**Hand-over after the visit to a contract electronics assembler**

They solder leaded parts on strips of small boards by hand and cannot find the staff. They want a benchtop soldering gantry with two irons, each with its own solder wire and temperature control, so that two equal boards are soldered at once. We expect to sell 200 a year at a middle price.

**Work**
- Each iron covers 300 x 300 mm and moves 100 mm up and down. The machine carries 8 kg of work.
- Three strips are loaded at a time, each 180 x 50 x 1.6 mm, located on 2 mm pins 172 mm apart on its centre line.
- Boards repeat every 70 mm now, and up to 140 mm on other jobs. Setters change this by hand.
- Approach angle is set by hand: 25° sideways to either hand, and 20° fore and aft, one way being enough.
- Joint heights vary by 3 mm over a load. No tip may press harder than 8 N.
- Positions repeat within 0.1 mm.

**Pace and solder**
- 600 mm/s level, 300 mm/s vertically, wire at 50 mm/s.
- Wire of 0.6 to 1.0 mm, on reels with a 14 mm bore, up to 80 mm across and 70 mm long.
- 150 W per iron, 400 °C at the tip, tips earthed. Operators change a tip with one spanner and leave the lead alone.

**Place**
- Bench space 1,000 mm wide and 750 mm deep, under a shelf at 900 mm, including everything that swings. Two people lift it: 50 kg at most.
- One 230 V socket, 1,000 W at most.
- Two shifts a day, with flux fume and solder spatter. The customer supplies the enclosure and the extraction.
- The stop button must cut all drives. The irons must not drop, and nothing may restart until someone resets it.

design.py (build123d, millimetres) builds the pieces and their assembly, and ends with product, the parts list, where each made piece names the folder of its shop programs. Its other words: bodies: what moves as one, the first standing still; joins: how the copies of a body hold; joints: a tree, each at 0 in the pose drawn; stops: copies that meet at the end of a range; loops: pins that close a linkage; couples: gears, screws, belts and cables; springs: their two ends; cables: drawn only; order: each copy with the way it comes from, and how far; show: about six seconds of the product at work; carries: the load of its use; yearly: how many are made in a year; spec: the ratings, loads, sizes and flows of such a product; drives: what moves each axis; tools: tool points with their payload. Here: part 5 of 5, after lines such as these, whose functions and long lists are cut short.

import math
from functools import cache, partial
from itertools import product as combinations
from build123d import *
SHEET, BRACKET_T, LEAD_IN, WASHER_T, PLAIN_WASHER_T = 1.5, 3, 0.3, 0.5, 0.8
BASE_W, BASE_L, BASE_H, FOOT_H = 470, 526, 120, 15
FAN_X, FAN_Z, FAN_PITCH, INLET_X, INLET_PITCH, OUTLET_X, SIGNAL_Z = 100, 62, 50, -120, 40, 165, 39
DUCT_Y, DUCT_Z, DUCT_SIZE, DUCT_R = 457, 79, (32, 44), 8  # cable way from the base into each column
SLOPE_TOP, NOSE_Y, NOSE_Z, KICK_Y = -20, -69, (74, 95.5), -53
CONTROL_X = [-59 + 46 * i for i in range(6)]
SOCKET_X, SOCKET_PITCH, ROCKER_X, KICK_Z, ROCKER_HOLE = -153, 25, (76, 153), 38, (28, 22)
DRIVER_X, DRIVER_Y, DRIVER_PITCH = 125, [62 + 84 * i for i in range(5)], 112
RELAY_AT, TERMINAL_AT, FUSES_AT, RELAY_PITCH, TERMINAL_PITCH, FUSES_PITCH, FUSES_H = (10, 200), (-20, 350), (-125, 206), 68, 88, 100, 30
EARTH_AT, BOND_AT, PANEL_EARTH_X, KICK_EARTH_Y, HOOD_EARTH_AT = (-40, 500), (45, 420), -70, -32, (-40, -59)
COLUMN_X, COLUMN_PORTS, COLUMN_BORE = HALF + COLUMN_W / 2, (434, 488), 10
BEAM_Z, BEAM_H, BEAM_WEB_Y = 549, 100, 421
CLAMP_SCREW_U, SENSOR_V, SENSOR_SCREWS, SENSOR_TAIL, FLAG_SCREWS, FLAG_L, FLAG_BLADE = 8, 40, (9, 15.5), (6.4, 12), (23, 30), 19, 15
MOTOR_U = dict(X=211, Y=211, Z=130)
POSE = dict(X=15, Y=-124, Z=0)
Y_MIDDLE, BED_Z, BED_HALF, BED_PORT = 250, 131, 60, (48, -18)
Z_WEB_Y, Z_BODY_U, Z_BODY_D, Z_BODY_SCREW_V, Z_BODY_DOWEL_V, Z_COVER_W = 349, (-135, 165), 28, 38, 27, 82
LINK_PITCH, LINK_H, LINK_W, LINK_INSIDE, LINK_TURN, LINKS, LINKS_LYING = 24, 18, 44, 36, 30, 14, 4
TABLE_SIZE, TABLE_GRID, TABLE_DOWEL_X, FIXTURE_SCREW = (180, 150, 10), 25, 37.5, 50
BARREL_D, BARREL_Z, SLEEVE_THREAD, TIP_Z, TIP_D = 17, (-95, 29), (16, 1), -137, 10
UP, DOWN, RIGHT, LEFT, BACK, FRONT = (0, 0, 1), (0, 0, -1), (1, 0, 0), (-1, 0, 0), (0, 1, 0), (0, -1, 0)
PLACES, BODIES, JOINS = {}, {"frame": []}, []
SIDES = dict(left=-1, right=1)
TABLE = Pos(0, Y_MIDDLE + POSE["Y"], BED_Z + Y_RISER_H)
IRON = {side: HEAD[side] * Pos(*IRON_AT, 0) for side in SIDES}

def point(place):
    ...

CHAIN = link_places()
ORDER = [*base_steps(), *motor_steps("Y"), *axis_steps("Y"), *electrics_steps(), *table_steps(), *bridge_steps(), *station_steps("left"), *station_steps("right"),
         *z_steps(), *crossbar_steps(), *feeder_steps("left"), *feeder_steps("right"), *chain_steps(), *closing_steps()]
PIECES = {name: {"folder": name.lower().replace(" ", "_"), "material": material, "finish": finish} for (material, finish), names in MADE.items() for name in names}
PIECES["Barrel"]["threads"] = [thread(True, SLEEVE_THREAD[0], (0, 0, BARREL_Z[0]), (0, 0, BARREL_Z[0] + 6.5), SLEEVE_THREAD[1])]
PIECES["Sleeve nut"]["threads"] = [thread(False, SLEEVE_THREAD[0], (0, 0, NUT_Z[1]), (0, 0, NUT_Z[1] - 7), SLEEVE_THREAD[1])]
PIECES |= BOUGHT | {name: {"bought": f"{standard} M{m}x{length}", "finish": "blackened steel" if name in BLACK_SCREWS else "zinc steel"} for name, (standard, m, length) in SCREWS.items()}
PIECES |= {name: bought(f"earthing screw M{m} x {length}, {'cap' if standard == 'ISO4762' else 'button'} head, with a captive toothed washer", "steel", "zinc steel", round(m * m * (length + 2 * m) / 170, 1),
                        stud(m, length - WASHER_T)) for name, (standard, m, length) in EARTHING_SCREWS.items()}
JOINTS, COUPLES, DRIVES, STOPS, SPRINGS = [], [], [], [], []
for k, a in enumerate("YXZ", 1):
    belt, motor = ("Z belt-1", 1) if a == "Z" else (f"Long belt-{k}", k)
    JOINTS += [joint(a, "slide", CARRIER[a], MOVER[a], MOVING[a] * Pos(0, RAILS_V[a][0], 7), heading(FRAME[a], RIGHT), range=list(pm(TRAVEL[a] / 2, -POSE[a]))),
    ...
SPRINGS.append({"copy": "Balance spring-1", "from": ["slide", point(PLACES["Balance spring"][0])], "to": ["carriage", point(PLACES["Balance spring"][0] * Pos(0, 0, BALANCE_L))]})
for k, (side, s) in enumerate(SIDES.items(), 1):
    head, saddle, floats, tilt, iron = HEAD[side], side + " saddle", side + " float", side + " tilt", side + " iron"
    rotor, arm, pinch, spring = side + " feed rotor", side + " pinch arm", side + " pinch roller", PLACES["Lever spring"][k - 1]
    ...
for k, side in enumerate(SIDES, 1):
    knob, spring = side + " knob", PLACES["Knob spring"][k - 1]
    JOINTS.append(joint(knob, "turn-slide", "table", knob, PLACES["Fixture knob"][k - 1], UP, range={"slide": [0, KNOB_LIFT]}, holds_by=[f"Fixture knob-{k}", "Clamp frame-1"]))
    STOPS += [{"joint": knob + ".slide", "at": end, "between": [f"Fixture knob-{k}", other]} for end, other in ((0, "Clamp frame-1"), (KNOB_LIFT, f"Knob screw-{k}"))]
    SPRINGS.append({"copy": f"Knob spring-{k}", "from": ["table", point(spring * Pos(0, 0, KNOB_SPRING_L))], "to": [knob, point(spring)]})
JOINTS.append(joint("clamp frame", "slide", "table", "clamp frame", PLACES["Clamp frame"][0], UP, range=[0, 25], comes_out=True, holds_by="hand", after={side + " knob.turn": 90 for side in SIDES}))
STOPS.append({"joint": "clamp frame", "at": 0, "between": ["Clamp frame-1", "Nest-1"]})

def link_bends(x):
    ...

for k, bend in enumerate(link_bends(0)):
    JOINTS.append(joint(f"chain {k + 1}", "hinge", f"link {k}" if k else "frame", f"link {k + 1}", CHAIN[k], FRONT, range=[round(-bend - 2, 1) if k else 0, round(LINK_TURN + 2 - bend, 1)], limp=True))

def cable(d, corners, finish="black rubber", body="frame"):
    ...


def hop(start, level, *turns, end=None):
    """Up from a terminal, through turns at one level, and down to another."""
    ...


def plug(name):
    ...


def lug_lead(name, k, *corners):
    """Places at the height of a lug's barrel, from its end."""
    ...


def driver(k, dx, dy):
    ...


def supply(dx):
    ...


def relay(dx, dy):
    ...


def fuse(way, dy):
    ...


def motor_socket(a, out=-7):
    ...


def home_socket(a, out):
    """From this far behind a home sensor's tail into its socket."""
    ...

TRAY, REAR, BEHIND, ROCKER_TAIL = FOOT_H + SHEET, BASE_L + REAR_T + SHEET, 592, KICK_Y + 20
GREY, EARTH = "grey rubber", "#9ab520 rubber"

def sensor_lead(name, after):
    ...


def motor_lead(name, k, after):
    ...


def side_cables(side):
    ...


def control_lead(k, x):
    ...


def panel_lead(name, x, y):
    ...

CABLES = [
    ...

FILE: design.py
    cable(2.5, [*lug_lead("Floor", 1, (0, 0), (16, 0)), (TERMINAL_AT[0] + 10, TERMINAL_AT[1] + 38, FOOT_H + 8)], EARTH),
    cable(2.5, [*lug_lead("Rear panel", 0, (0, 0), (11, 0)), (-45, 515, FAN_Z), (-45, 490, 40), (-20, 475, 36), *lug_lead("bond", 1, (30, 0), (0, 0))], EARTH),
    cable(2.5, [*lug_lead("Hood", 0, (0, 0), (12, 0), (12, 20)), (-32, KICK_EARTH_Y, 55), *lug_lead("Kick panel", 0, (18, 0), (0, 0))], EARTH),
    cable(2.5, [*lug_lead("Kick panel", 1, (0, 0), (12, 0)), (45, KICK_EARTH_Y, 42), (45, 20, 42), *lug_lead("bond", 0, (350, 0), (0, 0))], EARTH),
    cable(4, hop(supply(-30), 62, end=fuse(0, 14))),
    cable(4, hop(fuse(0, -14), 62, end=plug("supply"))),
    cable(5, hop(supply(45), 88, end=relay(-10, 18))),
    cable(5, hop(relay(8, 8), 84, end=fuse(4, 14))),
    *[cable(2, hop(fuse(k, 14), 56, end=fuse(k + 1, 14))) for k in range(1, 5)],
    cable(5, hop(supply(0), 66, end=fuse(2, 0))),
    cable(3.5, hop(plug("brake"), 86, end=driver(3, 45, 13)), GREY),
    cable(3.5, hop(plug("relay"), 78, end=relay(-10, -18)), GREY),
    cable(4, [*hop(plug("fan"), 91, (plug("fan")[0], 290), (FAN_X, 290), (FAN_X, 495)), (FAN_X, 495, FAN_Z), (FAN_X, REAR - SHEET - 15, FAN_Z)], GREY),
    *[cable(3.5, hop(fuse(k + 1, -14), 73, end=driver(k, 45, -20))) for k in range(5)],
    *[cable(3, hop(plug(f"driver {k + 1}"), 68, (56 - 5 * k, plug(f"driver {k + 1}")[1]), (56 - 5 * k, DRIVER_Y[k]), end=driver(k, -45, 0)), GREY) for k in range(5)],
    *[control_lead(k, x) for k, x in enumerate(CONTROL_X)],
    panel_lead("enable", ROCKER_X[0] - 8, ROCKER_TAIL),
    cable(3, [*hop(plug("pendant"), 60, (SOCKET_X, 12)), (SOCKET_X, 12, KICK_Z), (SOCKET_X, KICK_Y + 9, KICK_Z)], GREY),
    cable(3, [*hop(plug("Y home"), 92), *home_socket("Y", 27)], GREY),
    cable(4.5, [*hop(driver(4, 45, 18), motor_socket("Y")[2], (DRIVER_X + 45, Y_MIDDLE + MOTOR_U["Y"])), motor_socket("Y")]),
    cable(4.5, [*hop(driver(0, 45, 18), DUCT_Z - 15, (DRIVER_X + 78, DRIVER_Y[0] + 48), (DRIVER_X + 78, motor_socket("X")[1]), (COLUMN_X + 6, motor_socket("X")[1])),
                (COLUMN_X + 6, *motor_socket("X")[1:]), motor_socket("X")]),
    cable(3, [*hop(plug("X home"), DUCT_Z, (plug("X home")[0], DUCT_Y + 12), (-COLUMN_X - 4, DUCT_Y + 12)), (-COLUMN_X - 4, DUCT_Y + 12, BEAM_Z + SENSOR_V), *home_socket("X", 36)], GREY),
    sensor_lead("Z home", lambda x, z: [(x, 420, z), (POSE["X"] + SENSOR_V, 420, z), *home_socket("Z", 13)]),
    motor_lead("Z motor", 3, lambda x, z: [(x, Z_WEB_Y + 70, z), (*motor_socket("Z")[:2], z), motor_socket("Z")]),
    *side_cables("left"),
    *side_cables("right"),
]


def traverse(start, end, seconds, **others):
    count = round(abs(end - start) / LINK_PITCH)
    steps = []
    for k in range(1, count + 1):
        x = start + (end - start) * k / count
        chain = {f"chain {i}": round(now - drawn, 2) for i, (now, drawn) in enumerate(zip(link_bends(x), link_bends(0)), 1) if i not in (5, 12)}
        steps.append({"move": {"X": x, **chain, **{name: a + (b - a) * k / count for name, (a, b) in others.items()}}, "seconds": round(seconds / count, 2), "steady": True})
    return steps


def solder(joint_number):
    return [{"move": {"Z": -49}, "seconds": 0.35}, {"move": {"left feed": 60 * joint_number, "right feed": 60 * joint_number}, "seconds": 0.35}, {"move": {"Z": -15}, "seconds": 0.25}]


SHOW = [{"move": {"Z": 25}, "seconds": 0.4}, *traverse(0, -120, 0.8, Y=(0, 200)), *traverse(-120, -24, 0.6, Y=(200, 80)), *solder(1),
        *traverse(-24, 0, 0.25), *solder(2), *traverse(0, 24, 0.25), *solder(3), {"move": {"Z": 0}, "seconds": 0.2}, *traverse(24, 0, 0.7, Y=(80, 0))]

product = {
    "name": "Dual-head soldering gantry",
    "yearly": 200,
    "pieces": PIECES,
    "bodies": BODIES,
    "joins": JOINS,
    "joints": JOINTS,
    "stops": STOPS,
    "loops": [{"between": [f"link {LINKS}", "carriage"], "at": point(CHAIN[-1]), "axis": list(BACK)}],
    "couples": COUPLES,
    "springs": SPRINGS,
    "drives": DRIVES,
    "tools": [{"on": f"Tip-{k}", "at": point(IRON[side] * Pos(0, 0, TIP_Z)), "payload_kg": 0.5} for k, side in enumerate(SIDES, 1)]
    + [{"on": "Table-1", "at": point(TABLE * Pos(0, 0, TABLE_SIZE[2])), "payload_kg": 8}],
    "carries": [{"on": ["Fixture base-1"], "newtons": 80}],
    "cables": CABLES,
    "order": ORDER,
    "show": SHOW,
    "spec": {"grams": 45000, "size": [780, None, 750], "volts": 230, "watts": 800, "hot": {"Tip-1": 400, "Tip-2": 400, "Heater-1": 450, "Heater-2": 450}},
}
